**Background**

We sell toys online under our own brand and want a walking toy robot with lights and sound for children from four years up. It arrives by parcel, is judged in its first five minutes, and comes back if anything is broken, flat or fiddly. We expect to sell 200,000 a year at about €30, which leaves €7 for the packed toy at the factory gate.

**Goals**

- It walks on a hard, level floor at 15 mm/s or more with its arms down, and still walks with them raised.
- While it walks, it makes sounds, its head and chest light up, and something in the chest visibly moves.
- A child can pose the arms. They hold any pose, also with a 20 g accessory in the hand.
- It looks like an armoured figure from every side, in several colours.

**Constraints**

- Standing height 270 to 340 mm; mass at most 750 g with batteries.
- It runs on household batteries that any shop sells. Their cover opens only with a tool, and its fastener can't get lost.
- Switched off, it draws no current, so that it arrives with working batteries.
- A child will hold the legs while it walks. That must not damage it.
- A sideways pull of 10 N on a foot must not bend or break the leg.
- It stands on a 5 degree slope, facing any way, wherever in its stride it was stopped.
- It survives parcel handling in its carton, including drops from 0.8 m.
- It meets EN 71 and EN IEC 62115.

# The design

## What the brief asks of the drive

The price rules out a motor for each movement. One motor has to walk the robot and move something in the chest, and it has to survive held legs. The 750 g limit decides the batteries:

| Supply | Result |
|---|---|
| Three C cells | about 130 g more than three AA: 650 + 130 = 780 g, too heavy |
| Two AA, 3 V | motor torque falls by a third, to 0.072 N m at the crank; with the walking load below, that leaves 8,600/120 × (3/4.5 − 0.025/0.108) = 31 rpm, or 11 mm/s: too slow |
| **Three AA, 4.5 V** | about 70 g; three abreast need a bay only 46 mm wide |

The cells stand upright in the back. The motor stands in front of them, so that its weight helps to keep the robot off its heels.

## Walking without falling over

| Legs | Verdict |
|---|---|
| Stiff legs on one crank | The sole tilts with the leg, 6.9° each way. Over the 66 mm between toe and heel contacts that is 8 mm, and the body rocks with it |
| A motor in each leg | More motors, and wires across moving hips; loses on price |
| **One crank, linked knee and ankle** | More mouldings, but one motor and a nearly level sole |

Each crank has a 13 mm eccentric of 4 mm throw, in a closed yoke on top of the thigh. The yoke is 33.2 mm from the hip, so the thigh swings asin(4/33.2) = 6.9° each way. A second eccentric of 1.2 mm throw works the knee through a link. A strut from a fixed shaft behind the hip to the foot keeps the sole nearly level.

Both feet stay on the floor. Each has a rubber grip at the toe and a free 8 mm roller at the heel. The foot on its toe holds while the other rolls forward. The foot tilts through about 5.5°: enough to lift the toe past the play in the pivots, too little to rock the robot over.

## Torque, and a child who holds the legs

A 130-size motor gives about 1.5 mN m stalled at 4.5 V. Gears of 8:32, 10:30, 10:30 and 12:40 make 120:1.

- Stalled at the crank: 1.5 mN m × 120 × 0.6 efficiency = 0.108 N m.
- Walking needs up to 0.025 N m, by estimate. Speed is then 8,600/120 × (1 − 0.025/0.108) = 55 rpm.
- A toothed clutch on the crankshaft jumps at about 0.075 N m: 11 N of spring × 4.8 mm tooth radius × 1.4 for ramp and friction.

With a leg held in mid-stride, the yoke gets 0.075 N m / 4 mm = 19 N. Near the end of the stride I estimate 53 N and 30 MPa in the ABS, which yields at about 40. So the yoke is a closed loop with 3 mm bars, not an open fork.

The second gear stage also turns a clear turbine in the chest, at 4.2 times the crank's speed. It costs two gears and a shaft instead of a second motor.

## Legs that take a sideways pull

10 N at the foot, 157 mm below the hip, is 1.57 N m. On a 4 mm hip pin (section modulus 6.3 mm³) that is 250 MPa. Soft heading wire has little margin there, so this pin is hardened. Its press seat in the acetal gearbox is straight for 7 mm: 6 × 1,570/(4 × 7²) = 48 MPa at its ends, until the pin also touches the wider mouth. The knee is a two-part tongue, 8.2 mm thick, screwed together between gussets. Beside its screw it sees about 16 MPa.

## Arms that hold a pose

Click detents would give only fixed poses. Instead, shoulder and swivel turn on flanged trunnions and the elbow on two stubs, all trapped between moulded halves, with O-rings squeezed by 23%. An arm of about 75 g with its centre near 60 mm, plus 20 g at 115 mm, asks 0.044 + 0.023 = 0.067 N m of the shoulder. I expect the ring to hold about 0.2. Shoulder and swivel have no end stop that a child or a drop could break.

## Pieces, materials and processes

At 200,000 a year, moulds pay. Shells are split so that posts, the arm joints' seats and most armour detail come straight out of the mould, with 1.6 mm walls and draft. To serve the price, colour is moulded in wherever possible, and only gold and silver pieces are sprayed. Feet, soles, upper arms, elbow knuckles and struts are the same on both sides, which saves moulds.

| Pieces | Material | Process |
|---|---|---|
| Torso, head, limbs, feet, trim | ABS | injection moulding; gold and silver pieces sprayed |
| Chest dome, turbine, visor, blaster core | PC | injection moulding |
| Fists | plasticised PVC | injection moulding with slides |
| Toe grips | TPE | injection moulding |
| Gearbox, most gears, clutch, cranks, links, struts, rollers | acetal | injection moulding |
| Turbine gear | PA6, against acetal | injection moulding |
| Shafts and pins | C10C; hip pins 23MnB4 | headed or cut from wire, knurled or hexagonal where they are pressed in, nickel plated |
| Cell contacts | brass | stamped, nickel plated |
| Springs | spring steel | coiled, nickel plated |
| Board | FR4 | etched and soldered |

Bought: motor, speaker, three 3 mm lamps, switches, plugs and sockets, O-rings, screws, cells, and the door's nut and clip.

## Batteries, switch and wires

The door hooks in with two tabs and closes with one M2.5 screw. An E-clip keeps the screw in the door. It enters a steel nut, over which three lugs are heat-staked, so that a screwdriver can't push the nut out.

One pole of the slide switch cuts the whole supply; the other tells the chip the mode. The belt disc is the start button. It floats 0.4 mm, so that tolerances never hold the switch down.

No wire crosses a moving joint. Clips on the gearbox keep the wires off the cranks. The four plugs have 2, 3, 4 and 5 ways, so that none is taken for another.

## Building and opening it

1. The right gearbox half takes motor, clutch and gears. Its long bearings hold the shafts upright, and funnels in the left half find their ends.
2. Cranks are pressed on the shaft's hexagons half a turn apart, and the hexagons keep them there.
3. Each thigh is built open on the gearbox: inner half, hip pin, finished lower leg, then outer half. Its screws go in from outside, where the other leg is not in the driver's way.
4. Drive, launchers, head and arms lie in the torso front. The leads are plugged in, and the back closes over them with five screws.

For repair, the same five screws open the torso.

## Check against the brief

Three changes asked for below are still missing from the model that follows, and all hold up its release.

| Target | Verdict |
|---|---|
| Height 270–340 mm | Met: about 308 mm |
| Mass up to 750 g | Met by estimate: 650 g with cells; weigh the first samples |
| 15 mm/s, arms down | To be tested: two steps of about 11 mm a turn at 55 rpm give 20 mm/s. With both arms raised I expect a third less |
| Lights, sound, moving chest | Lights and sound met: one lamp in the head, two in the turbine, a speaker in the helmet. Visible movement to be tested: the turbine's 12 equal lobes pass 55 × 4.2 × 12/60 = 46 times a second; if they blur, it needs a single opaque mark |
| Arms hold with 20 g | To be tested: 0.067 N m against about 0.2 |
| Armoured figure, several colours | Met: armour detail on front, back and sides, in red, black, gold, silver and amber |
| Household cells, tool, captive fastener | Met: three AA; the door's screw takes a screwdriver, and its 4.5 mm clip can't pass the door's 2.7 mm hole |
| No current when off | Met: the slide switch breaks the only supply rail |
| Held legs | Missed, and to be tested once changed. At dead centre the clutch can't protect the yoke, so the thigh's lever must give before the yoke yields at about 53 × 40/30 = 71 N; how far below that, and what it costs the stride, has to be worked out. Below about 3.1 V (4.5 × 0.075/0.108) the motor stalls before the clutch jumps, and heats up. So the board must stop it 30 s after each press of the start button, with a timer that isn't in the model yet: 3.1 V × 0.44 A × 30 s = 41 J, which warms its 16 g by about 6 °C on average; to be tested with weak cells and repeated presses |
| 10 N sideways on a foot | To be tested: 250 MPa in the pin, up to 48 MPa in its acetal seat, about 16 MPa in the knee |
| 5° slope, any way, any stride | Missed: it stands with feet flat and arms down, but facing uphill and stopped in mid-stride it can roll back at 5° or less |
| Parcel drops | To be tested |
| EN 71, EN IEC 62115 | To be tested, including the PVC's plasticiser |
| €7 | Not costed; quotes for pieces, assembly and packing must settle it before release. One motor, shared pieces and moulded-in colour serve it |

The rollers have no ratchet; that is the price of simple feet, and it causes the miss on the slope. Each roller must get one that lets it turn only forward, which costs a few small pieces and some clicking. Its pawl has to be worked out so light that the roller still turns instead of sliding, and its teeth so fine that they catch before the robot has rolled back far; the slope then has to be tested all through the stride, also with the arms raised. The body also nods a few degrees as it walks. More foot tilt would lift the toes higher, but would make the nod worse.

design.py (build123d, millimetres) builds the pieces and their assembly, and ends with product, the parts list, where each made piece names the folder of its shop programs. Its other words: bodies: what moves as one, the first standing still; joins: how the copies of a body hold; joints: a tree, each at 0 in the pose drawn; stops: copies that meet at the end of a range; loops: pins that close a linkage; couples: gears, screws, belts and cables; cables: drawn only; order: each copy with the way it comes from, and how far; show: about six seconds of the product at work; set: formed after fitting; yearly: how many are made in a year; spec: the ratings, loads, sizes and flows of such a product; turn: leaves its place by turning; drives: what moves each axis; tools: tool points with their payload; balances: it walks, flies, swims or balances. Part 1 of 4:

FILE: design.py
"""Walking toy robot with lights and sound: one motor, heel-and-toe legs, chest turbine, arms posed by hand."""

import cmath
import functools
import math

from build123d import *


# Mouldings are drawn lying in their moulds, on the parting plane z = 0. Outlines are corners (x, y) or (x, y, radius);
# a symmetric outline is given by its +x half. Levels are (height, outline, inset).
WALL, DRAFT, PIN_DRAFT, CROWN = 1.6, 1.0, 0.6, 55.0  # ribs and bosses hang from the height CROWN
GLUE_PEG, GLUE_HOLE = 3.0, 3.1
LEAD_IN, PRESS, RUNNING = 0.3, 0.06, 0.15  # chamfer of bores and pins; interference and play across a fit
# Bosses for tapping screws: pilot, spigot, post, clearance hole, head bore, tower, how far the spigot reaches, and the head's seat
SPIGOT_LENGTH, HEAD_SEAT, PILOT_DEPTH = 1.0, 2.6, 8.0
SCREW_26 = dict(pilot=2.1, spigot=4.1, post=5.2, clear=2.8, bore=5.5, tower=8.0, reach=SPIGOT_LENGTH, seat=HEAD_SEAT)
SCREW_23 = dict(pilot=1.8, spigot=3.7, post=4.7, clear=2.5, bore=5.0, tower=7.2, reach=SPIGOT_LENGTH, seat=HEAD_SEAT)
SCREW_20 = dict(pilot=1.6, spigot=3.3, post=4.2, clear=2.2, bore=4.2, tower=6.4, reach=1.6, seat=HEAD_SEAT)
CASE_SCREW = dict(SCREW_23, spigot=4.6, post=5.2, reach=3.8, seat=5.4)  # these spigots guide the gearbox's lid before it meets the shafts
# Friction joints: neck, flange and a stub for an O-ring, given as bore and cord and squeezed by 23%
NECK_D, FLANGE_D, JOINT_PLAY, ARM_RING, SHOULDER_RING, SQUEEZED = 14.0, 19.0, 0.15, (8.0, 1.5), (10.0, 2.0), 0.77
RING_FROM, GROOVE_WIDE, CRADLE_FROM = 4.8, 1.25, 4.4  # the groove's width is in cords


def sym(half):
    """A whole outline from its +x half."""
    return [*half, *((-p[0], *p[1:]) for p in reversed(half) if p[0])]


def flip(points):
    return [(-p[0], *p[1:]) for p in points]


def pair(*outlines):
    """Each outline and its mirror image."""
    return [o for points in outlines for o in (points, flip(points))]


def rect(x0, x1, y0, y1):
    return [(x0, y0), (x1, y0), (x1, y1), (x0, y1)]


def falling(points):
    """An outline at the knee's collar, which falls 1 in 10 toward the back."""
    return [(x, y - max(x + 24, 0) / 10) for x, y in points]


def stroke(a, b, width):
    """A bar of that width from a to b."""
    a, b = complex(*a), complex(*b)
    side = 1j * (b - a) / abs(b - a) * width / 2
    return [(p.real, p.imag) for p in (a - side, b - side, b + side, a + side)]


def laid(points, middle, angle):
    """An outline turned about its origin, which then lies at middle."""
    return [(p.real, p.imag) for p in (complex(*middle) + complex(*q) * cmath.rect(1, math.radians(angle)) for q in points)]


# ---------------------------------------------------------------- torso: x across, y height above the floor, z out from the seam
CHEST_X, CHEST_TOP, NECK_FLOOR, NECK_WELL = 43.7, 268.5, 265.5, 19.5
CHEST = sym([(CHEST_X, CHEST_TOP, 1.5), (CHEST_X, 231, 9), (37.5, 220.5, 12), (28, 213.5, 7)])
CHEST_FRONT_Z, CHEST_BACK_Z, SHOULDER_SLOPE = 36.5, 32.0, ((16, CHEST_TOP - 0.3), (28, 254.6))
CHEST_FRONT = [
    (0, CHEST),
    (SHOULDER_SLOPE[0][0], CHEST, 0.3),
    (SHOULDER_SLOPE[1][0], sym([(43.1, SHOULDER_SLOPE[1][1], 1.2), (43.1, 231.2, 9), (37, 221, 12), (27.7, 214.2, 7)])),
    (34, sym([(42.9, 252, 1.2), (42.9, 231.4, 9), (36.5, 221.6, 12), (27, 215, 7)])),
    (CHEST_FRONT_Z, sym([(42.3, 250.3, 1.2), (42.3, 231.8, 9), (35.3, 223.2, 12), (25, 217.5, 7)])),
]
# The top of the back rises a little toward the hood, whose core forms it.
CHEST_BACK = [(0, CHEST), (CHEST_BACK_Z, sym([(43.1, CHEST_TOP + 0.5, 1.5), (43.1, 231.2, 9), (37, 221, 12), (27.7, 214.2, 7)]))]
# Collar, and the clear dome with the turbine behind it.
GORGET_BOW = [(249, 24, 33.5), (267, 23, 31)]
GORGET_LEDGE, GORGET_RIVETS = rect(-18.2, 18.2, 248, 253.3), [(-14.4, 256), (14.4, 256)]
DOME_SEAT, DOME_SEAT_Z = sym([(20.7, 250, 1.2), (20.7, 221, 14), (15.5, 208.5, 12), (7, 205, 12)]), 38.5
DOME = sym([(21, 248, 2), (21, 221, 14), (16, 208.5, 12), (7.5, 204.4, 12)])
DOME_CROWN, DOME_Z = sym([(9, 238, 2), (9, 224, 6), (7, 217.5, 6), (3.5, 216, 6)]), 52.0
DOME_BULGE = sym([(12.3, 236, 4), (14.5, 222, 14), (12.5, 210, 5), (0, 208.5, 20)])
DOME_PEGS = [(-17.3, 241), (17.3, 241)]
TURBINE_Y, TURBINE_HOLE, TURBINE_LAMPS, TURBINE_Z = 225.6, 30.0, (-5.6, 5.6), DOME_SEAT_Z - WALL + 0.2
SPINDLE_D, SPINDLE_FLAT = 3.4, 0.9  # the turbine's spindle at its root, and from its axis to the flat
# Gold chest panels with their vents.
PANEL = [(21.4, 249.8, 0.8), (39, 249.8, 1.5), (42, 245.5, 2), (42, 232, 4), (34, 225, 14), (21.4, 221.3, 0.8)]
PANEL_TOP = [(21.8, 246.5, 0.8), (36.5, 246.5, 1.5), (39.6, 244.5, 2), (39.6, 233, 4), (32.5, 227.2, 14), (21.8, 223.6, 0.8)]
PANEL_Z, PANEL_PEGS = 40.4, [(27, 243), (27, 230)]
PANEL_VENTS = [[(34.2, 238.8), (38.6, 239.8), (38.6, 244.3), (34.2, 243.8)], [(34.2, 231), (38.6, 233.4), (38.6, 237.9), (34.2, 237)]]
CHEST_STUDS = [stroke((35, 225.4), (40.2, 221.2), 3), stroke((30.5, 221), (35.2, 215.6), 3)]
# Waist and pelvis are barrels, with rows of (height, half width, depth).
WAIST, WAIST_BACK, WAIST_FULL = [(183, 27.4, 28), (221, 28.4, 29)], [(183, 29.2, 20), (221, 30, 21)], 3.4
WAIST_PLATE, WAIST_BLOCK = [(18.8, 184), (18.8, 198.8), (20, 200.4), (34, 204.5), (34, 184)], rect(19.4, 23.5, 186, 198.6)
WAIST_COVER = sym([(7.3, 204.6), (15.9, 208.1), (18.2, 213.1), (28.2, 213.1), (33, 216.5), (33, 204.7), (19.8, 200.8), (18.4, 199), (18.4, 188.9),
                   (9, 186.4)])
WAIST_RIBS = [[(9.5, y), (17.8, y + 2.4), (17.8, y + 4), (9.5, y + 1.6)]
              for y in (188.2, 191.2, 194.2)] + [[(10, 199.5), (18, 201.6), (27, 205), (27, 206.8), (18, 203.4), (10, 201.3)]]
WAIST_BANDS = [rect(-6.6, 6.6, y, y + 2.2) for y in (195.6, 198.6, 201.6)]
WAIST_CREST = sym([(1.3, 194.8), (3, 192.7), (6, 192.4), (8, 190), (8, 187)])
WAIST_RIVETS, WAIST_PEGS = [(s * 8.3, y) for s in (-1, 1) for y in (194, 196.6, 199.2, 201.8)], [(-13.5, 195), (13.5, 195)]
PELVIS = sym([(9, 186), (22, 189.5), (34.5, 195), (37.2, 178), (17.5, 163.5), (17.5, 147), (10, 144.5)])
PELVIS_ROOM = sym([(9.2, 184.4), (22.5, 188), (33.3, 192.7), (35.9, 176), (35.9, 158), (17.3, 158), (17.3, 166), (15.9, 166), (15.9, 148.2),
                   (9.7, 146.1)])
PELVIS_FRONT = [(140, 39, 24.5), (155, 39, 29.5), (168, 39, 34), (181, 39, 35.5), (197, 39, 35.5)]
PELVIS_BACK, PELVIS_FULL = [(140, 39, 19), (168, 39, 24.5), (197, 39, 25.5)], 2.1
CROTCH_PLATES = [(sym([(8.5, 177), (11, 174), (11, 157), (7, 145.6)]), 1.0), (sym([(6.8, 176), (6.8, 155), (3.6, 145.6)]), 2.0),
                 (rect(-3, 3, 145.7, 154.5), 3.2)]
CROTCH_KEELS = [(sym([(6.6, 142.8), (7.4, 147.4)]), 26.2), (rect(-2.7, 2.7, 141, 147.6), 29)]
BELT_BRACKET = [(0.8, 6.6), (5, 6.6), (5, -6.6), (0.8, -6.6), (0.8, -3), (2.7, -3), (2.7, 3), (0.8, 3)]
BELT_BRACKETS = [laid(points, (18, 178.4), 13.5) for points in pair(BELT_BRACKET)]
# Belt disc, ornaments and hip tabs.
BUTTON_Y, BUTTON_D, BUTTON_RING, BUTTON_RING_Z = 178.8, 13.2, 17.9, 38.6
BUTTON_SEAT, BUTTON_PLAY, BUTTON_TRAVEL = 34.4, 0.4, 0.5
ORNAMENT_AT, ORNAMENT_SIZE = (29.8, 184.4), (6.6, 8.4)
ORNAMENT_ARMS = [stroke((30, 187.5), (30.5, 191.3), 1.5), stroke((28, 182.4), (25, 180.8), 2.2), stroke((31.4, 182.6), (33.6, 180.4), 1.6)]
HIP_TAB, HIP_TAB_Z = [(28, 198), (39.3, 198), (42.7, 193.6), (42.7, 183.5), (38.5, 178.8), (28, 178.8)], (7.6, 5.0)
HIP_TAB_SLOT = rect(38.4, 40.6, 183.4, 194.4)
TORSO_SCREWS, TAB_SCREWS = [(-37.2, 264.2), (37.2, 264.2)], [(-37.6, 188.5, -46, 188.5), (37.6, 188.5, 46, 188.5), (-5.6, 148.6, -5.6, 141)]
SHOULDER_Y = 252.0
HOOD = sym([(0, 285.5, 70), (27, 280.5, 40), (38, 272.5, 14), (40.5, 260, 1)])
HOOD_CROWN, HOOD_Z = sym([(0, 271, 70), (20, 269.5, 40), (29, 266, 14), (31, 261, 1)]), (20.5, 33.0)
HOOD_FOOT = [(HOOD_Z[0], 39.2, CHEST_TOP + 1), (CHEST_BACK_Z - 1.2, 39.5, CHEST_TOP + 0.8)]
BAY_FRAME, BAY_FRAME_Z, DOOR_LUG = rect(-28.2, 28.2, 191.5, 257.5), 40.0, rect(-6.6, 6.6, 183.5, 193)
# Door, and the cells, contacts and springs behind it
DOOR_X, DOOR_Y, DOOR_SCREW, DOOR_TABS = 24.8, (194.6, 254.2), (0, 189.6), (-11, 11)
# The door's M2.5 screw is captive: an E-clip (DIN 6799) on its neck keeps it in the door, and it enters a nut (ISO 4032)
DOOR_THREAD, DOOR_SCREW_LENGTH, DOOR_NECK, DOOR_NUT, DOOR_CLIP = 2.5, 6.0, (1.9, 3.6), (5.0, 2.0), (4.5, 0.5)
DOOR_HEAD_Z, DOOR_BOSS_Z, DOOR_NUT_Z = 38.2, 36.9, 34.5
# Three lugs are heat-staked over the nut: their angles, width and outer edge, and their inner edge and height as moulded and as staked
NUT_LUGS, NUT_LUG_WIDE, NUT_LUG_OUTER, NUT_LUG_MOULDED, NUT_LUG_STAKED = (90, 210, 330), 2.4, 3.75, (2.55, 1.9), (1.7, 1.0)
BAY_X, BAY_Y, BAY_FLOOR, CELL_PITCH, CELL_Z = 23.0, (196.7, 252.3), 23.2, 15.2, 30.5
CELL_D, CELL_LENGTH, CONTACT_T, CONTACT_SPRING = 14.3, 50.3, 0.4, 3.9
CONTACT_DIMPLE = (3.0, 0.6)  # reaches the shortest pip of IEC 60086, 1.0, with 0.5 to spare over the rib that holds the plate
CONTACT_WIDE, CONTACT_HIGH, CONTACT_TAB, CELL_SPRING = 11.0, 13.0, (3.0, 4.2), (5.4, 0.45, CONTACT_SPRING)
END_DIMPLES, BRIDGE_DIMPLES = (0,), (-CELL_PITCH / 2, CELL_PITCH / 2)
CONTACT_SLOTS = [(CELL_PITCH, BAY_Y[1] - CONTACT_T / 2), (-CELL_PITCH, BAY_Y[0] + CONTACT_T / 2), (CELL_PITCH / 2, BAY_Y[0] + CONTACT_T / 2),
                 (-CELL_PITCH / 2, BAY_Y[1] - CONTACT_T / 2)]
# Switch, knobs, tanks, vents and reliefs of the back.
SWITCH_Y, SWITCH_SLOT, SWITCH_THROW = 260.0, (10.8, 3.4), 2.0
BACK_KNOB, BACK_TANK_X, BACK_TANK_Y = (37.4, 254.8), 37.2, 248.0
BACK_TANK = [(0, 0, 0), (4.6, 0), (5, 3.6), (5.4, 3.8), (5.4, 7.4), (4.2, 7.8),
             *((r, 8.6 + 2.2 * k + d) for k in range(3) for r, d in ((5.1, 0), (5.1, 0.9), (4.2, 1.5))), (3.9, 15.4), (3.5, 21, 1), (0, 21, 0)]
BACK_VENTS = [rect(-10.5, 10.5, 174.6, 180), rect(-9, 9, 168.8, 173.6), rect(-7.2, 7.2, 163.2, 167.8)]
VENT_WELL = sym([(11.7, 181.2), (11.7, 173.8), (10.2, 173.8), (10.2, 168), (8.4, 168), (8.4, 162)])
BACK_BARS, BACK_RIB_PAD = [stroke((18.2, 184.6), (23.6, 174), 1.1), stroke((19.9, 186.6), (25.7, 175.2), 1.1)], rect(20.2, 33.3, 261.3, 268.4)
TANK_FLUTES, TANK_DIMPLE_Y = [(-2.9, 3.9), (0, 4.8), (2.9, 3.9)], 229.6  # each flute's place across the cap, and its floor above the axis
BACK_SPINE = [(0, sym([(17, 198), (17, 163), (12.5, 162), (9.5, 146.5)])), (22, sym([(16.6, 197.6), (16.6, 163.4), (12.2, 162.4), (9.2, 147)])),
              (27.5, sym([(14.5, 197.4), (14.5, 164), (10.3, 163), (7.4, 152)]))]
DOOR_WINDOWS = [sym([(8.7, 247.6), (8.2, 240)]), sym([(8.2, 235.4), (7.6, 228.6)])]
DOOR_RELIEFS = pair([(12.6, 224.4), (18.8, 224.4), (17.8, 231.6), (13.6, 231.6)], rect(13.7, 17.7, 232.8, 234.2), rect(13.9, 17.5, 235.3, 236.7),
                    *(rect(11.6, 19.4, y, y + 1.1) for y in (214.6, 216.5)), [(19, 251.4), (22.8, 251.4), (22.8, 247.6)],
                    [(19.4, 210), (22.6, 210), (22.6, 213.6)], rect(20.6, 21.8, 202.4, 208.4), [(18.8, 197), (22.6, 197), (22.6, 200.6)])
DOOR_EMBLEM = sym([(0, 207.9, 5), (6.6, 213.2), (14.6, 207.6), (13.2, 201.8), (6.8, 198.9), (0, 204.4, 5)])
DOOR_BOW = [sym([(0, 206.8, 6), (6.2, 211.6), (6.2, 200.6), (0, 205.6, 6)]), *pair([(7.4, 200.2), (12.3, 202.5), (13.4, 207.2), (7.4, 211.4)])]
DOOR_GROOVES = pair([(9.5, 243), (10.3, 243), (9.6, 220.4), (11.6, 220.4), (11.6, 218), (10.8, 218), (10.8, 219.6), (8.8, 219.6)],
                    [(21.4, 243), (20.6, 243), (21.3, 220.4), (19.4, 220.4), (19.4, 218), (20.2, 218), (20.2, 219.6), (22.1, 219.6)])
# Launchers on the shoulders.
LAUNCHER_X, LAUNCHER_HALF, LAUNCHER_LENGTH, LAUNCHER_HIGH, LAUNCHER_LOW, MISSILE_Z = 28.0, 6.6, (-29.5, -11), 12.0, -12.6, 2.6

# ---------------------------------------------------------------- head, in the torso's frame
# The neck is a square post, trapped in the torso
NECK_POST, NECK_GROOVE, NECK_DEPTH, HEAD_BOTTOM = 10.0, 8.0, 8.0, 275.5
# Crest, brow, ears, cheeks and jaw of the helmet.
CREST = sym([(0, 308, 30), (12.7, 305.4, 2), (12.4, 291.6, 2)])
CREST_FRONT, CREST_BACK = sym([(0, 297.4, 30), (4, 297, 1.2), (4, 293, 1)]), sym([(0, 300, 30), (5, 299.4, 2), (6, 294, 1)])
CREST_LOBE, CREST_DIMPLE = [(4.8, 306), (12.1, 304.6, 1.5), (12.1, 296), (9.4, 296)], (5.9, 300.7)
BROW = [(15, sym([(9.3, 299), (11.2, 295.5), (10.3, 291.1)])), (22.4, sym([(9, 297.6), (10.6, 294.8), (9.7, 291.3)])),
        (30, sym([(2.9, 294.3), (4, 293.4), (3.2, 291.7)]))]
HEAD_BADGE = [(18, sym([(2.9, 303.4), (4.8, 294.6)])), (26.2, sym([(2.3, 302.4), (4.4, 295)])), (29, sym([(3, 296.4), (3.6, 295.3)]))]
HELMET = sym([(10, 302.6, 6), (16.8, 300.6, 1.5), (17, 276.5, 1.5), (11, HEAD_BOTTOM, 6)])
HELMET_FRONT = [(0, HELMET), (12, HELMET, 0.3), (20, sym([(9.5, 297, 6), (15.9, 293.6, 1.5), (15.9, 277, 1.5), (10.8, 276, 6)]))]
HELMET_BACK, HELMET_BACK_Z = sym([(5, 295, 3), (8.5, 294, 1.5), (8.5, 284, 1.5), (5.5, 283.4, 3)]), 19.0
EARS, EAR_Y = sym([(16, 297.5, 4), (19.4, 293.5, 4), (19.4, 280, 4), (16, 277.3, 3)]), 287.5
CHEEK, FACE_Z = [(10.7, 276.4), (15.6, 276.8), (15.6, 293), (10.7, 292)], 20.0
JAW = [(8, sym([(10.2, 286), (8.8, 274.2), (0, 272.6, 14)])), (21.5, sym([(9.9, 285.7), (8.5, 274.5), (0, 272.9, 14)])),
       (27.2, sym([(4.6, 285.5), (4.2, 274.6), (0, 274, 14)]))]
CHIN = rect(-2.2, 2.2, 274.6, 277.8)
# Face plate and visor.
FACE = sym([(3.8, 286.2), (9.9, 290.4), (9.9, 287.6), (8.6, 284), (6, 276.4), (2.2, 276.4), (2, 277.8)])
VISOR = sym([(9.6, 291), (9.6, 290.5), (3.7, 286.5)])
PROW = [(-12, 19), (12, 19), (12, 21), (4, 27), (-4, 27), (-12, 21)]
# Screw and sound slots
HEAD_SCREW, SPEAKER_Y, SPEAKER_D, SPEAKER_Z = (0, 303.2, 0, 312), 288.6, 20.0, 8.5
SPEAKER_SLOTS = pair(rect(1, 7.2, 290.7, 291.9), rect(2, 5.8, 287.2, 288.4))
VISOR_LAMP_Y, VISOR_LAMP_Z, FITTING_AT, FITTING_TAB = 288.8, 16.4, (24.2, 294.2), (283.0, 288.0, 2.0)
COLLAR = [(NECK_FLOOR + 0.25, sym([(11.5, 14, 4), (16.2, 8, 5), (16.2, -9, 6), (8, -19, 3)])),
          (HEAD_BOTTOM - 0.2, sym([(10.4, 12, 4), (13, 8, 4), (13, -8.6, 4), (6.2, -15.5, 3)]))]
COLLAR_STUD, COLLAR_NOTCH = (11.9, -10.4, 3.4), sym([(2.8, -21), (2.8, -17.4)])

# ---------------------------------------------------------------- left arm: x outward, y up, z forward
SHOULDER_X, SPLAY, SLEEVE_END, SLEEVE_D, UPPER_ARM = 61.0, 5.0, (1.3, -29), 28.0, 19.0  # the shoulder axis is the origin
ARM_UP = (-math.sin(math.radians(SPLAY)), math.cos(math.radians(SPLAY)), 0)
# Shoulder armour: pod, twin ports, inner block and wing.
POD = sym([(7.6, 38.8, 1.5), (14.5, 17, 45), (14.5, 1, 45), (7, -17.8, 1.5)])
POD_FRONT = [(0, POD), (20, POD, 0.4), (29, sym([(6.3, 34, 1.5), (10.8, 15, 45), (10.8, 1.5, 45), (5.6, -16.6, 1.5)]))]
POD_BACK = [(0, POD), (17, POD, 0.35), (22.5, sym([(7, 38.2, 1.5), (13.2, 16.5, 45), (13.2, 1.2, 45), (6.3, -17, 1.5)]))]
POD_PLATE, POD_PLATE_Z = sym([(5.9, 36.8, 1.5), (10.6, 15, 45), (10.6, 3, 45), (5, -15.4, 1.5)]), 25.0
POD_BARS = [stroke((-3.6, 23.8), (5.2, 20), 2.4), stroke((4.6, 16.4), (-2.8, 4.6), 2.2), stroke((-4.2, 0.8), (4.8, -2.6), 2.4)]
PORT_TRAY, PORT_FLOOR = sym([(4.3, 31.6, 1), (8.7, 14.5, 45), (8.7, 2, 45), (4.2, -14.4, 1)]), 24.6
PORTS = [(23.2, 11.4), (7.6, 15.6)]
SHOULDER_BLOCK = [(0, [(-17, 17), (-5, 17), (-5, -15), (9, -15), (9, -19.4), (-17, -21)]),
                  (19, [(-16.6, 16.6), (-5.4, 16.6), (-5.4, -15.4), (8.6, -15.4), (8.6, -19), (-16.6, -20.6)])]
WING = [(6, 9, 1), (15, 9, 12), (25.5, -2.5, 3), (22, -13, 12), (12, -19.2, 8), (6, -19.4, 1)]
WING_LEVELS = [(0, WING), (7, WING, 0.2), (13.5, [(6.4, 7, 1), (13.5, 7, 12), (22.5, -2.8, 3), (19.6, -12, 12), (11.5, -17.4, 8), (6.4, -17.8, 1)])]
WING_PLATE = [(9, 4), (15.6, 4), (18, -8.6), (12.6, -15.4), (9, -15.4)]
WING_FIN, WING_STUDS = [(13, -14), (21, -11), (24.6, -17.5), (14.5, -28), (13, -27)], [(17.4, -3, 4.2), (15.6, -9.8, 5.6)]
SHOULDER_SCREWS = [(0, 30.6), (0, -10.4)]
# Upper arm and elbow.
ARM_D, BARREL_D, DISC_D, DISC_X, KNUCKLE_HALF = (25.4, 27.0), 13.0, 18.4, (13, 17.2), 4.6  # the elbow axis is the origin
DISC_SLOT, DISC_DIMPLE = (5.6, 40.0), 4.8  # the slot's half length and slant, and the dimples' distance from the axis
# Pins that locate its halves; the energy director of their ultrasonic weld, the groove that its melt fills (width, height), and their lines
WELD_PINS, WELD_RIDGE, WELD_GROOVE = [(-10.6, 12.6), (10.6, 12.6)], (0.5, 0.5), (0.7, 0.2)
WELD_LINES = [((3.2, 26), (3.2, 22.4)), ((5.8, 21.6), (5.8, 18.4)), ((6.4, 17.8), (12, 17.7)), ((12.6, 17.2), (12, 9)), ((0.5, 7.5), (15.6, 8.1)),
              ((16.1, 7.4), (16.2, 1.4)), ((16.2, -1.4), (16.1, -7.4)), ((15.6, -8.1), (13.6, -8.1)), ((13, -7.6), (11.6, -6)), ((11, -5.8), (5.6, -5.8))]
# Forearm: stepped body, inner bulge, and the guard with its ribbed panel.
WRIST_STEPS = [(-9.4, -31), (-9.4, -36), (-6.8, -36.2), (-6.8, -41), (-5.2, -41.2), (-5.2, -45.8), (-3.6, -46), (-3.6, -50.4)]
FOREARM_BODY, FOREARM_BODY_CROWN = [(17, -51, 1), (17, -5.6, 1), (-11, -8.2, 1)], [(15.5, -49.6, 1), (15.5, -7.2, 1), (-4, -9.2, 1)]
FOREARM = [*FOREARM_BODY, *((x, y, 0) for x, y in WRIST_STEPS)]
FOREARM_CROWN = [*FOREARM_BODY_CROWN, *((0.55 * x + 5.2, y + 0.7, 0) for x, y in WRIST_STEPS)]
FOREARM_ROOM, FOREARM_ROOM_CROWN = [*FOREARM_BODY, (-8, -31, 2), (-2.6, -50.4, 1)], [*FOREARM_BODY_CROWN, (0.8, -30.4, 2), (3.8, -49.2, 1)]
BULGE = [(-15.6, -13, 3), (-11.6, -9.6, 4), (-1, -11, 14), (10.5, -33, 3), (-2, -34.6, 2), (-10.4, -31.6, 1), (-15, -27, 2)]
BULGE_CROWN = [(-7.5, -14.5, 3), (-5.5, -12.2, 4), (-2.6, -14, 12), (7.6, -31.6, 2), (1, -32.6, 2), (-3, -30, 1), (-7, -26, 2)]
BULGE_DENT = stroke((-5.4, -22), (2.6, -30), 3)
FOREARM_Z, BULGE_Z, GUARD_X, ELBOW_RING_X = 12.4, 14.4, 27.4, 7.35
GUARD = [(21.4, 9.5, 1.5), (GUARD_X, 3, 8), (GUARD_X, -44, 3), (17.8, -52.6, 1), (14, -45, 2), (15.6, -26, 30), (14.5, -7, 3), (18.2, 0, 8)]
GUARD_LEVELS = [(0, GUARD), (12, GUARD, 0.3),
                (16.4, [(19.9, 2, 1), (21.4, 0, 3), (21.4, -33, 2), (18.4, -38, 1), (16.2, -35, 1), (16.4, -26, 30), (15.4, -7.5, 3),
                        (18.6, -1.5, 8)])]
GUARD_TAB, GUARD_DENTS = rect(17.2, 25.4, -57.5, -46), [rect(22.6, 25.6, y - 4.4, y) for y in (-9, -18, -27)]
ARM_PANEL, ARM_PANEL_R, ARM_PANEL_RIBS, WRIST_STRAP = (-28, -1, 10.4), 3.5, (-6, -11.4, -16.8, -22.2), rect(4.2, 15.2, -49.2, -32)
ELBOW_CAP = [(-5.2, -9.8), (21, -9), (21, 3), (-4.6, 0.8)]
ELBOW_POCKETS = [[(-3.4, -7.7), (-1.4, -7.5), (-1.4, -0.9), (-3.4, -1)], [(0.8, -7.3), (9.6, -6.5), (9.6, -0.4), (0.8, -0.8)],
                 rect(11.4, 19, -8.3, -3)]
FOREARM_SCREWS, TONGUE = [(3.5, -22), (6, -41.5)], (4.4, 2.3)
# Fist.
FIST_X, WRIST_Y, WRIST_HALF, SOCKET_Y, SOCKET = 5.0, -51.0, (4.6, 6.0), -67.0, (11.0, 13.0)
FINGERS, FINGER_WIDE, FIST_END = (-9.3, -3.1, 3.1, 9.3), 6.2, 12.3
# The fist's outlines are seen along its socket: y, and z toward the back of the hand.
HAND = [(-51.3, 0, 40), (-51.8, 9.4, 4), (-70, 10, 2.4), (-70, -9.4, 2.4), (-52, -10.6, 6)]
FINGER = [(-64.2, 10.2, 3), (-79.4, 10.8, 6), (-80.6, 0, 30), (-79.4, -12.2, 6), (-65.4, -11.6, 3)]
THUMB = [(-53, -3, 3), (-53.4, -12, 6), (-62, -14.6, 8), (-71.5, -12.8, 3), (-71.5, -6.2, 2.8), (-62, -3, 3)]
FINGER_CREASE, THUMB_CREASES = (-73.4, -11.2), [(-56.6, -12.3), (-62.6, -13.6), (-66.4, -13.1)]  # y, and the floor's z
# Blaster: x toward its grip, y toward its butt.
GRIP_AT, GRIP_RAKE, GRIP_END, BLASTER_Z = (30.0, 0.0), -7.0, 13.5, 6.4
PALM_SLOT, CATCH = (-8.0, -65.0), (-17.0, -4.6, -66.2, -63.2)  # where the fist's slot begins; the grip's springy tongue
GRIP_HOLD = Pos(*GRIP_AT) * Rot(0, 0, GRIP_RAKE) * Pos(0, -SOCKET_Y)
BLASTER = [(-14.2, 44.2), (-0.6, 43.8), (4.6, 26.4), (12.8, 20.6), (13, 8), (11.6, 6), (11.6, -22), (8.6, -24), (8.6, -59.6), (-8.6, -59.6),
           (-8.6, 12), (-14, 20), (-17.6, 39)]
BLASTER_PODS = [([(-13, 42.5), (-20.4, 38, 6), (-20.4, 21.5, 4), (-11, 16.5)], 4.0), ([(-6, -1.5), (-14, -3, 6), (-14, -27, 6), (-6, -29)], 4.2),
                ([(-6, -44.5), (-16.8, -47.5, 3.5), (-16.8, -53.5, 3.5), (-6, -57)], 4.4),
                ([(4, -17), (17.4, -21, 8), (17.4, -59, 2), (4, -59)], 5.6)]
BLASTER_PLATE = [(-4.6, 8.4), (8.2, 8.4), (8.2, -18), (6, -17.6), (5.4, -14.6), (-1.6, -12.8), (-4.6, -14.4)]
BLASTER_WINDOWS = [[(-1.4, -16.4), (2.8, -16.4), (1.6, -34), (-0.6, -34)], rect(-1.6, 2.8, -57.2, -40.4)]
BLASTER_DISC, BLASTER_SCREWS = (-1.2, 19, 16.2), [(-1.6, 32.6), (0.4, 1.6), (-11.6, -50.6), (13.2, -50.4), (33, 0.6)]

# ---------------------------------------------------------------- legs and drive, seen from the side: x backward, y height, z outward
# Pivots, with the leg upright. In use it is raked back, which puts the weight 30 mm ahead of the heel rollers.
HIP, KNEE, ANKLE, CRANK = complex(-12, 157), complex(-19, 116), complex(-10.5, 39), complex(-8, 190)
STRUT_TOP, STRUT_FOOT, LINK_STUD = complex(9.5, 157), complex(3.5, 39), complex(1, 94)
# The foot tilts through 5.5 degrees: enough to lift the swinging toe past the pivots' play, too little to rock the robot over.
THROW, KNEE_THROW, KNEE_LEAD, ECCENTRIC_D, LINK_PIN_D = 4.0, 1.2, 60.0, 13.0, 4.6
LINK_LENGTH, STRUT_LENGTH, LINK_X, RAKE, HIP_PIN, HIP_FLOOR = 95.92, 117.67, (20.8, 23.0), 3.0, 4.0, 3.0
# The thigh's lever ends in a closed yoke. With a leg held, the clutch passes it 19 N in mid-stride and 53 N near the end: 13 and 30 MPa
LEVER_X, YOKE_X, YOKE_BAR, YOKE_ROOT, YOKE_PLAY = (18.0, 20.0), 15.0, 3.0, 23.0, 0.2
CRANK_BACK = YOKE_X - 0.3  # the face of the crank's flange
JOURNAL_PLAY = 0.18  # at knee and ankle, where hole and journal have the same draft
# Thigh.
THIGH_X, SHIN_X, THIGH_Z, THIGH_END = 32.0, 35.0, 14.0, 106.8
THIGH = [(-27, 174.5, 15), (3, 174.5, 20), (17, 168, 8), (16.5, 142, 60), (10.5, 96, 3), (-24.5, 96, 3), (-26.4, 135, 60)]
THIGH_CROWN = [(-20, 166, 9), (2.5, 166, 14), (10, 162.5, 5), (10, 142, 60), (5.5, 97.5, 2), (-18.5, 97.5, 2), (-20, 135, 60)]
THIGH_FIN = [(10, [(-16.6, 171.4), (2, 171.4), (2, 128), (-16, 128)]), (20, [(-14, 167), (-2, 167), (-2, 140), (-13, 140)]),
             (22.2, [(-12, 165.6), (-4, 165.6), (-4, 160), (-11.5, 160)])]
THIGH_PAD = [(12, [(-15, 142), (9, 142), (6, 116), (-11, 116)]), (17.3, [(-12.5, 141.6), (7, 141.6), (6.4, 137), (-12, 137)])]
THIGH_PANEL = [(0, [(-27.9, 161.5), (-27.1, 135), (-26.4, 126), (-21, 126), (-21, 161.5)]),
               (7, [(-26.9, 161.2), (-26.2, 135), (-25.4, 126.2), (-21.2, 126.2), (-21.2, 161.2)]),
               (10.6, [(-24.9, 159), (-24.3, 135), (-23.4, 126.5), (-21.4, 126.5), (-21.4, 159)])]
THIGH_PLATE = [(126.8, -1), (147, -1), (146.7, 5, 1.2), (127, 6.8)]  # height, and distance from the seam
THIGH_RIBS = [(155.6, 4.6), (151, 4.6), (142.8, 3.2), (138.7, 3.7), (134.6, 4.2), (130.5, 4.7)]
THIGH_BLOCK, THIGH_BLOCK_Z = [(8, 136), (15, 136), (16.6, 132.5), (15.6, 97), (8, 97)], 9.2
THIGH_SCREW = (-12.5, 134)  # this one and the knee's go in from outside, where the other leg is not in the driver's way
KNEE_BOSS_D, KNEE_BOSS_Z, KNEE_JOURNAL, KNEE_EYE_D, TONGUE_Z = 12.5, 16.8, 6.6, 11.4, (2.8, 5.4)  # the tongue's inner and outer half
KNEE_CHEEK = sum(TONGUE_Z) + 0.4  # the outer thigh's face beside the tongue
# The tongue stands between two gussets (x, x, top, reach) over a bulkhead, and a screw joins its halves
TONGUE_GUSSETS, TONGUE_SCREW = [(-24.2, -22.2, 107.2, 8.4), (-15.8, -13.6, 106.4, 12.0)], (-19, 102.6)
SHIN_BULKHEAD = rect(-15.2, -13.6, 76, 99)
# Shin: column, calf, cuff and spur.
COLUMN, COLUMN_CROWN, COLUMN_Z = rect(-25, 12, 50, 98.4), rect(-16, 5, 51.5, 95.5), 15.8
CALF = [(0, [(-13, 97.4), (19.5, 94.1), (23, 86.5), (22.5, 71.5), (10, 69), (-13, 65.5)]),
        (15, [(-12.7, 97.1), (19.2, 93.9), (22.6, 86.5), (22.1, 71.9), (9.8, 69.6), (-12.7, 66)]),
        (21, [(-12.5, 95.9), (17, 93.3), (20, 86.5), (19.5, 73.4), (9, 73.8), (-12.5, 73.4)]),
        (23.2, [(-12, 91), (13, 89.4), (16, 86), (15.5, 77.4), (8, 77.4), (-12, 77.4)])]
CALF_VENTS = [(73.4, 18.6), (75.9, 20.2), (78.4, 20.6), (80.9, 20.6), (83.4, 20.6), (85.9, 20.6), (88.4, 20.2)]
CALF_GRILLE = [(13, rect(-13.2, -11, 67.4, 91.2)), (21.3, rect(-12.95, -11, 74.8, 90.4))]
CUFF = [(-25.6, 60), (12.6, 58), (15.5, 41), (-34, 42.5), (-32, 53), (-27.8, 55)]
CUFF_LEVELS = [(0, CUFF), (13, CUFF, 0.5), (18.4, [(-23.4, 55.6), (11.2, 54.4), (14.2, 41.7), (-32.2, 43.1), (-30.4, 51.4), (-26.4, 53)]),
               (23.6, [(-18, 48.6), (8, 47), (11, 42.1), (-27, 43.4), (-25.6, 47.2), (-22, 48)])]
SHIN_NECK, SHIN_NECK_Z, ARMOUR_PEG = falling(rect(-12, 19, 95, 103.6)), 18.0, (7, 97.9)
SHIN_SPUR, SHIN_NOZZLE = [(16, 83), (24, 83), (26.8, 75.5, 10), (24.5, 64.5), (5, 64.5), (5, 74)], ((16, 67, 0), (0.3, -1, 0), 14.2, 14.5)
SPUR_PLATE, NOZZLE_RINGS = stroke((25.9, 72), (24.9, 67), 1.4), (7.6, 11)
SHIN_SCREWS, ANKLE_BOSS_D, ANKLE_BOSS_Z = [(-27.2, 48.6, -34, 53), (-13, 64), (15.6, 86.6, 26, 86.6)], 15.0, (19.1, 27.5)
# Knee guard: collar, shield, flap and badge. The collar's seam runs on through the shield
ARMOUR_TOP = 109.3
ARMOUR = [(0, falling([(-31, ARMOUR_TOP), (21.5, ARMOUR_TOP), (22, 98.8), (-13.5, 98.8), (-24, 88), (-33, 86.5)])),
          (7, falling([(-30.8, 109.1), (21.3, 109.1), (21.8, 99), (-13.7, 99), (-24.1, 88.4), (-32.6, 87.2)])),
          (18.6, falling([(-29.5, 108.6), (20.6, 108.3), (21, 99.2), (-13.9, 99.2), (-24.2, 96.6), (-30, 97.6)])),
          (21.2, falling([(-24, 106), (16.5, 105), (17, 99.8), (-14.2, 99.8), (-21, 100.6), (-24.5, 102)]))]
SHIELD_SIDE, SHIELD_BACK = [(-36.9, 118), (-37.8, 104, 40), (-34.3, 87)], -26.1
SHIELD_FRONT = [(115.9, 0), (115.6, 12.6, 1), (104, 18.2, 1), (89, 5.8, 1), (88.8, 0)]  # height, and distance from the seam
FLAP = [(0, [(-36.4, 115), (-33, 127), (-30.4, 127), (-32.6, 115)]), (9, [(-35.6, 115.1), (-32.5, 126.8), (-30.6, 126.8), (-32.8, 115.1)]),
        (13.2, [(-35, 115.2), (-34.6, 116.6), (-33, 116.6), (-33, 115.2)])]
BADGE = [(0, rect(-38.8, -35, 99.4, 108.4)), (6.6, rect(-38, -35.1, 100, 107.8)), (10, rect(-37.4, -35.2, 103.4, 104.6))]
ARMOUR_SCREW = (-31.4, 110.4)
# Foot, upright: x across, y backward, z up from the seam.
SEAM, SOLE_Z, FOOT_RIM, FOOT_BACK = 6.3, 5.2, 38.2, 2.5
# Toe grip, and the heel roller as far back as the heel allows. With arms down and feet flat the robot stands on a slope of 5 degrees;
# facing uphill it rolls back from about 7
FLOOR, GRIP, ROLLER_Y, ROLLER_D, ROLLER_LENGTH, AXLE_LENGTH = -0.55, rect(-14, 14, -50, -42), 20.4, 8.0, 30.0, 37.4
# Bosses inside the foot's walls, and the strut pin: head, knurled shoulder, and where its head bears and its tip ends
STRUT_BOSS_X, ANKLE_BEARING_X, PIN_HEAD, PIN_SHOULDER, PIN_X = 12.5, 15.4, (4.8, 0.9), 3.4, (17.9, -17.0)
AXLE_DROP = SEAM - FLOOR - ROLLER_D / 2
FOOT = [(0, sym([(19.5, -57, 1.5), (25.6, -40, 25), (27.6, -20, 20), (25, -5, 15), (28.2, 13, 6), (23, 18.6, 3)])),
        (3, sym([(18.6, -54.8, 1.5), (25.1, -39.5, 25), (27.1, -20, 20), (24.6, -5, 15), (27.8, 12.6, 6), (22.8, 18.1, 3)])),
        (24, sym([(15, -37, 1.5), (18.4, -29, 10), (18.8, -20, 10), (18.7, -5, 15), (20.6, 5.5, 3), (17.6, 10, 3)])),
        (31, sym([(14.4, -30.2, 1.5), (18, -25, 10), (18.6, -19, 10), (18.5, -5, 15), (19.4, 5, 3), (16.6, 8.8, 3)])),
        (FOOT_RIM, sym([(12, -24.5, 1.5), (16, -21.5, 10), (18.4, -17, 10), (18.3, -5, 15), (18.3, 3.6, 2), (15.5, 6.6, 2)]))]
HEEL = [(0, rect(-21, 21, 0, 26)), (7.5, rect(-20.4, 20.4, 0.3, 24.8)), (16, rect(-19, 19, 0.6, 18.4))]
HEEL_STEP = [(14, rect(-18.4, 18.4, 1, 16.4)), (26, rect(-17, 17, 1.4, 12.2))]
INSTEP = [(0, 5), (0, -6), (11, -9.5), (25.5, -5.5), (25.5, 5)]  # from the side: along the toe's slope, and square to it
INSTEP_FOOT, INSTEP_SLOPE, INSTEP_PEGS = (0, -47.6, 11.5), 49.7, [(-7, -39), (7, -39)]
INSTEP_STUDS, INSTEP_PADS = [(0, -43.6), (0, -36.6), (-7.6, -40.1), (7.6, -40.1)], [[(7.4, -47.7), (16.6, -47.7), (18.6, -43.4), (8.4, -43.4)]]
INSTEP_TAB = [(19.4, -39.4), (20.8, -39.4), (21.2, -34), (19.6, -34)]
INSTEP_BAR = [(30, rect(-13.4, 13.4, -29.7, -25)), (34.4, rect(-13, 13, -29.4, -25))]
FOOT_SCREWS = [(-15, -33), (15, -33), (-20.5, 5.5, -30, 5.5), (20.5, 5.5, 30, 5.5)]
# Gearbox: 8:32 on a crown, 10:30, 10:30, 12:40 = 120:1, module 0.5; 30:30 and 10:24 to the turbine
MODULE, SHIFT, BACKLASH, GEAR_SHAFT, GEAR_SHAFT_LENGTH, LEG_SHAFT = 0.5, 0.35, 0.12, 2.0, 26.0, 3.0
GEAR_FACE, GEAR_COLLAR, GEAR_LAND = 9.5, (3.2, 0.6), (5.5, 8.5)  # each gear is pressed up to its shaft's collar
MOTOR_TEETH, CROWN_TEETH, PINION_TEETH, WHEEL_TEETH, FINAL_TEETH, OUTPUT_TEETH, TURBINE_TEETH = 8, 32, 10, 30, 12, 40, 24
STAGE = MODULE * (PINION_TEETH + WHEEL_TEETH) / 2
THIRD_AT = CRANK + 1j * MODULE * (FINAL_TEETH + OUTPUT_TEETH) / 2
SECOND_AT = THIRD_AT + 1j * STAGE
FIRST_AT, IDLER_AT = SECOND_AT + STAGE, complex(-15.5, TURBINE_Y)
GEAR_SHAFTS = FIRST_AT, SECOND_AT, THIRD_AT, IDLER_AT
MOTOR_FACE, MOTOR_SIZE = FIRST_AT.imag + 15, (20.0, 15.0, 25.0)  # 130 can
# Gearbox case, clutch, board and switches
CASE_Z = 11.5
CASE = [(-19.5, 152.8, 3), (14.4, 152.8, 3), (14.4, 254.8, 2), (-10.6, 254.8, 2), (-10.6, 245, 1), (-19, 245, 3), (-19, 236.4, 1),
        (-25.6, 229.5, 3), (-25.6, 219, 3), (-22.4, 213, 3), (-22.4, 166, 8)]
CASE_SCREWS = [(-12, 170), (4, 172), (8.6, 198, 18, 198), (-14.6, 240.4, -21, 246.8)]
GEARBOX_EARS, EAR_T = [(14.6, 173, 22.0), (14.6, 246.5, 10.0)], 2.6
CLUTCH_TEETH, CLUTCH_Z, CLUTCH_SPRING, OUTPUT_WIDE = 12, -2.6, (6.6, 0.7, 6.7), 3.5
CLUTCH_FACE, SPRING_SEAT = CLUTCH_Z - 1.0, CLUTCH_Z + OUTPUT_WIDE + CLUTCH_SPRING[2]
# Crankshaft: barrel, journals, the spring's flange, and the hexagons that clock the cranks (across flats, from, to)
CRANK_BARREL, CRANK_JOURNAL, CRANK_FLANGE, CRANK_HEX = 4.5, 3.5, 7.4, (3.0, 12.0, 16.9)
BOARD_SIZE, BOARD_Y, BOARD_Z, BOARD_T, BOARD_SCREWS = (58.0, 30.0), 248.0, 17.6, 1.6, [(-18.5, 258.6), (18.5, 258.6)]
BUTTON_STEM, TACT, TACT_LEGS, SLIDE_SWITCH = 30.6, (6.0, 3.5, 1.5), (6.5, 4.5, 3.5), (12.7, 6.3, 5.0)
MOTOR_SHAFT, MOTOR_TAG = 9.5, 7.4
# JST ZH sockets on the board, as x, height and ways; no two have the same number of ways
SOCKETS = {"Drive": (-25.5, 252, 5), "Cell": (-25.5, 240, 2), "Head": (25.5, 252, 4), "Lamp": (25.5, 240, 3)}
PLUG_PITCH, SOCKET_SIZE, PLUG_HIGH = 1.5, (3.5, 4.5), 5.8
# Slotted clips on the gearbox's sides and front take the pull of the wires, and keep them off the cranks
WIRE_D, SIDE_CLIPS, FRONT_CLIP = 0.9, [(4, 252), (-4, 226)], 196.0


# ---------------------------------------------------------------- features


def outline(points, z=0.0, inset=0.0, r=0.0, least=0.3):
    """A closed wire at height z, moved in by inset, with its corners rounded."""
    if sum(a[0] * b[1] - a[1] * b[0] for a, b in zip(points, [*points[1:], points[0]])) < 0:
        points = points[::-1]
    at, n = [complex(*p[:2]) for p in points], len(points)
    way = [(b - a) / abs(b - a) for a, b in zip(at, [*at[1:], at[0]])]
    turn = [cmath.phase(way[k] / way[k - 1]) for k in range(n)]
    at = [at[k] + 1j * way[k - 1] * cmath.rect(inset / math.cos(turn[k] / 2), turn[k] / 2) for k in range(n)]
    radii = [p[2] if len(p) > 2 else r for p in points]
    reach = [q and max(q - inset * math.copysign(1, t), least) * math.tan(abs(t) / 2) for q, t in zip(radii, turn)]
    fit = [min(1, 0.9 * abs(at[(k + 1) % n] - at[k]) / (reach[k] + reach[(k + 1) % n] or 1e-9)) for k in range(n)]
    reach = [reach[k] * min(fit[k - 1], fit[k]) for k in range(n)]
    edges, space = [], lambda p: (p.real, p.imag, z)
    for k in range(n):
        enter, leave, onward = at[k] - way[k - 1] * reach[k], at[k] + way[k] * reach[k], (k + 1) % n
        if reach[k]:
            edges.append(Edge.make_tangent_arc(space(enter), (way[k - 1].real, way[k - 1].imag, 0), space(leave)))
        edges.append(Edge.make_line(space(leave), space(at[onward] - way[k] * reach[onward])))
    return Wire(edges)


def taper(height, draft=DRAFT):
    return abs(height) * math.tan(math.radians(draft))


def eased(solid, z, edge):
    """Rounds the edges that lie at height z."""
    return solid.fillet(edge, [e for e in solid.edges() if abs(e.position_at(0).Z - z) + abs(e.position_at(0.5).Z - z) < 1e-4]) if edge else solid


def pad(points, z0, z1, r=0.0, edge=0.0, draft=DRAFT, inset=0.0):
    """A drafted block that narrows from z0 to z1, where its edge is rounded."""
    if not draft:
        return eased(Solid.extrude(Face(outline(points, z0, inset, r, edge + 0.2)), (0, 0, z1 - z0)), z1, edge)
    return eased(Solid.make_loft([outline(points, z0, inset, r), outline(points, z1, inset + taper(z1 - z0, draft), r, edge + 0.2)], ruled=True), z1,
                 edge)


def pads(outlines, z0, z1, r=0.0, edge=0.0, draft=0.0):
    return [pad(points, z0, z1, r, edge, draft=draft) for points in outlines]


def tiers(levels, wall=0.0, r=2.0, edge=1.0):
    """A faceted body through levels; with wall, the room inside it, open below."""
    edge = 0 if wall else edge
    wires = [outline(points, z - wall, wall + sum(inset), r, edge + 0.2) for z, points, *inset in levels]
    return eased(Solid.make_loft(wires, ruled=True), levels[-1][0] - wall, edge)

def dome(base, top, z0, z1, wall=0.0, r=3.0, n=2.4):
    """A smooth body from the outline base to the flat top; n: 2 is elliptical, 4 full. With wall, the room inside it."""
    wires, last, low = [], math.radians(84), z0 - wall / 2
    for angle in (last * k / 8 for k in range(9)):
        spoke = (math.cos(angle) ** n + math.sin(angle) ** n) ** (-1 / n)
        rise = min(spoke * math.sin(angle), 1)
        shrink = 0.9 * (1 - spoke * math.cos(angle)) / (1 - math.cos(last)) + 0.1 * rise
        points = [tuple(a + (b - a) * shrink for a, b in zip((*p, r)[:3], (*q, r)[:3])) for p, q in zip(base, top)]
        wires.append(outline(points, low + (z1 - wall - low) * rise, wall * (1 - 0.6 * shrink)))
    return Solid.make_loft(wires)


def barrel(rows, n=2.4, wall=0.0, grow=0.0):
    """Half a barrel along y through rows (y, half width, height); with wall, the room inside it."""
    wires = []
    for y, half, high in rows:
        half, high, low = half - wall + grow, high - wall + grow, -wall / 2
        spots = []
        for angle in (math.pi * k / 12 for k in range(13)):
            spoke = (abs(math.cos(angle)) ** n + abs(math.sin(angle)) ** n) ** (-1 / n)
            rise = spoke * math.sin(angle)
            spots.append(Vector((half - taper(high * rise, 1.5)) * spoke * math.cos(angle), y, low + (high - low) * rise))
        crown = Edge.make_spline(spots, [Vector(-taper(1, 2), 0, way) for way in (1, -1)])
        wires.append(Wire([crown, Edge.make_line(spots[-1], spots[0])]))
    return Solid.make_loft(wires)


def peg(x, y, d, z0, z1, edge=0.0, draft=PIN_DRAFT):
    """A round pin or hole, d across at z0, that narrows toward z1."""
    seat = Plane((x, y, z0), x_dir=(1, 0, 0), z_dir=(0, 0, z1 - z0))
    if not draft:
        return eased(Solid.make_cylinder(d / 2, abs(z1 - z0), seat), z1, edge)
    return eased(Solid.make_cone(d / 2, d / 2 - taper(z1 - z0, draft), abs(z1 - z0), seat), z1, edge)


def pin(x, y, d, z0, z1, edge=0.0):
    return peg(x, y, d, z0, z1, edge, draft=0)


def turned(profile, start=(0, 0, 0), way=(0, 0, 1), r=0.0):
    """A profile of (radius, length) corners revolved about the line from start along way."""
    way = Vector(way).normalized()
    seam = Vector(0, 0, -1) if abs(way.Z) < 0.9 else Vector(1, 0, 0)
    seam = (seam - way * seam.dot(way)).normalized()
    section = Plane(start, x_dir=seam, z_dir=seam.cross(way)) * Face(outline(profile, r=r))
    return Solid.revolve(section, 360, Axis(start, way))


def rod(d, start, way, length, r=0.0):
    return turned([(0, 0, 0), (d / 2, 0), (d / 2, length), (0, length, 0)], start, way, r)


def dowel(x, y, d, z0, z1, lead=LEAD_IN, draft=0.0):
    """A pin, d across at z0, with a chamfer on its end at z1."""
    long = abs(z1 - z0)
    tip = d / 2 - taper(long - lead, draft)
    return turned([(0, 0), (d / 2, 0), (tip, long - lead), (tip - lead, long), (0, long)], (x, y, z0), (0, 0, z1 - z0))


def lead_in(x, y, d, z, way, lead=LEAD_IN):
    """Chamfers the mouth, at z, of a hole that runs up (1) or down (-1) from there."""
    return turned([(0, -0.2), (d / 2 + lead + 0.2, -0.2), (d / 2 - 0.2, lead + 0.2), (0, lead + 0.2)], (x, y, z), (0, 0, way))


def bore(x, y, d, z0, z1, land, leads=(LEAD_IN, LEAD_IN)):
    """A bore that is d across and straight over its land. Draft and a chamfer lead in from each end; an end without one is a floor."""
    ends = []
    for z, edge, lead, out in zip((z0, z1), land, leads, (-1, 1)):
        mouth = d / 2 + taper(z - edge, PIN_DRAFT)
        ends.append([(0, z + out * 0.2), (mouth + lead + 0.2, z + out * 0.2), (mouth, z - out * lead), (d / 2, edge)] if lead else [(0, z), (d / 2, z)])
    return turned([*ends[0], *reversed(ends[1])], (x, y, 0))


def hexagon(x, y, flats, z0, z1):
    """A six-sided prism with two corners on the x axis."""
    corners = [complex(x, y) + cmath.rect(flats / math.sqrt(3), math.radians(60 * k)) for k in range(6)]
    return pad([(p.real, p.imag) for p in corners], z0, z1, draft=0)


def lifted(shape, z):
    return shape.moved(Pos(0, 0, z))


def common(shape, *tools):
    """What shape shares with any of the tools."""
    return [s for tool in tools for s in Compound(shape.intersect(tool) or []).solids()]


def upper(shape):
    """What lies above the parting plane."""
    return shape.split(Plane.XY, keep=Keep.TOP)


def raised(skin, height, *prisms):
    """Reliefs that follow a curved skin."""
    return common(lifted(skin, height), *prisms)


def sunk(skin, depth, *prisms):
    """Cutters for recesses that follow a curved skin."""
    floor = lifted(skin, -depth)
    return [s for prism in prisms for s in prism.cut(floor).solids()]


def rib(points, z=0.0, r=0.0):
    """A rib that hangs from a shell's crown and has this outline at its end, z; it is taken out of the shell's room."""
    return pad(points, CROWN, z or -3, r, inset=-taper(CROWN - z, PIN_DRAFT), draft=PIN_DRAFT)


def boss(place, d, z=0.0):
    """A round boss that hangs from the crown to z; a place (x, y, x, y) ties it to the wall at the second point."""
    if len(place) == 2:
        return peg(*place, d + 2 * taper(CROWN - z, PIN_DRAFT), CROWN, z or -3)
    a, b = complex(*place[:2]), complex(*place[2:])
    a += (a - b) / abs(a - b) * d / 2
    return rib(stroke((a.real, a.imag), place[2:], d), z, 0.45 * d)


def posts(places, size, z=0.0):
    return [boss(place, size["post"], z) for place in places]


def towers(places, size, z=0.0):
    return [boss(place, size["tower"], z) for place in places]


def spigots(places, size, z=0.0):
    """The ends of the posts, which enter the towers and so locate the halves."""
    return [dowel(*place[:2], size["spigot"], z + 0.5, z - size["reach"]) for place in places]


def hole(x, y, d, z0, z1):
    """A cored hole, d across at its mouth z0."""
    return peg(x, y, d, z0 - math.copysign(0.5, z1 - z0), z1)


def pilots(places, size, z=-SPIGOT_LENGTH, depth=PILOT_DEPTH):
    return [hole(*place[:2], size["pilot"] + 0.05, z, z + depth) for place in places]


def tower_bores(places, size, z=0.0):
    """Socket for the spigot, clearance hole and head bore of towers whose ends lie at z."""
    socket, head, clear, floor, seat = size["spigot"] / 2 + 0.1, size["bore"] / 2, size["clear"] / 2, z + size["reach"] + 0.1, z + size["seat"]
    profile = [(0, z - 1), (socket, z - 1), (socket, floor), (clear, floor), (clear, seat), (head, seat),
               (head + taper(CROWN, PIN_DRAFT), seat + CROWN), (0, seat + CROWN)]
    return [turned(profile, (*place[:2], 0)) for place in places]


def groove(ring):
    """Radius of the stub and of the seat for an O-ring, and how far from the joint's face its groove ends."""
    bore, cord = ring
    return bore / 2, bore / 2 + SQUEEZED * cord, RING_FROM + GROOVE_WIDE * cord


def trunnion(start, way, ring):
    """Half of the neck, flange and O-ring stub of a friction joint, from the face at start."""
    neck, flange, (stub, seat, end) = NECK_D / 2, FLANGE_D / 2, groove(ring)
    return upper(turned([(0, -1), (neck, -1), (neck, 1.8), (flange, 1.95), (flange, 3.6), (seat - 0.25, 3.9), (seat - 0.25, RING_FROM - 0.05),
                         (stub, RING_FROM), (stub, end + 1), (stub - 0.5, end + 1.5), (0, end + 1.7)], start, way))


def trunnion_core(start, way, ring):
    """The hollow of a trunnion."""
    neck, (stub, _, end) = NECK_D / 2 - 2.4, groove(ring)
    return turned([(0, -4), (neck, -4), (neck, 2.0), (stub - WALL, 2.2), (stub - WALL, end - 0.1), (0, end + 0.1)], start, way)


def trunnion_seat(start, way, ring):
    """Bore for the neck, room for the flange and seat for the O-ring, from the face that the trunnion turns on."""
    neck, flange, (stub, seat, end) = NECK_D / 2 + JOINT_PLAY, FLANGE_D / 2 + 0.4, groove(ring)
    return turned([(0, -1), (neck, -1), (neck, 1.65), (flange, 1.8), (flange, 4.2), (seat, 4.5), (seat, end), (stub + JOINT_PLAY, end + 0.1),
                   (stub + JOINT_PLAY, end + 2), (0, end + 2.2)], start, way)


def other_half(shape):
    """A half shell mirrored to lie below the parting plane."""
    return shape.mirror(Plane.XY)


def other_hand(shape):
    return shape.mirror(Plane.YZ)


# ---------------------------------------------------------------- torso


def neck_well(wall, rise):
    """The dip between the shoulders; its floor changes by rise over 40 mm."""
    well = lambda lift, wide: rect(-wide - wall, wide + wall, NECK_FLOOR - wall + lift, 280)
    return Solid.make_loft([outline(well(0, NECK_WELL), 0), outline(well(rise, NECK_WELL - rise), 40)],
                           ruled=True).fuse(pad(well(0, NECK_WELL), 0, -3, draft=0))


def pelvis(rows, wall=0.0):
    return common(barrel(rows, PELVIS_FULL, wall), pad(PELVIS_ROOM if wall else PELVIS, -2, 42, draft=0.8))[0]


def shoulder_cradles(size):
    """A rib inside each side wall carries the shoulder's O-ring, and runs into the corner that takes a screw."""
    x, y = TORSO_SCREWS[1]
    cradle = rect(CHEST_X - groove(SHOULDER_RING)[2] - 1.4, CHEST_X - CRADLE_FROM, SHOULDER_Y - 8.4, y)
    corner = rect(x - size / 2, CHEST_X + 5, y - size / 2, CHEST_TOP + 5)
    return [*(rib(points) for points in pair(cradle)), *(rib(points, r=size / 2) for points in pair(corner))]


def torso_openings(hip_slot):
    """Half seats that the two torso halves share: shoulders, neck, launcher pegs, and the slot for a leg shaft."""
    return [*(trunnion_seat((s * CHEST_X, SHOULDER_Y, 0), (-s, 0, 0), SHOULDER_RING) for s in (1, -1)),
            pad(rect(-NECK_GROOVE - 0.2, NECK_GROOVE + 0.2, NECK_FLOOR - 3, NECK_FLOOR + 2), -1, NECK_DEPTH + 0.2),
            *(rod(4.1, (s * LAUNCHER_X, CHEST_TOP - 3, 0), (0, 1, 0), 5) for s in (1, -1)),
            *pads(pair(rect(14, 17.8, HIP.imag - 4.5, HIP.imag + 4.5)), -1, hip_slot + 4.5, draft=DRAFT)]
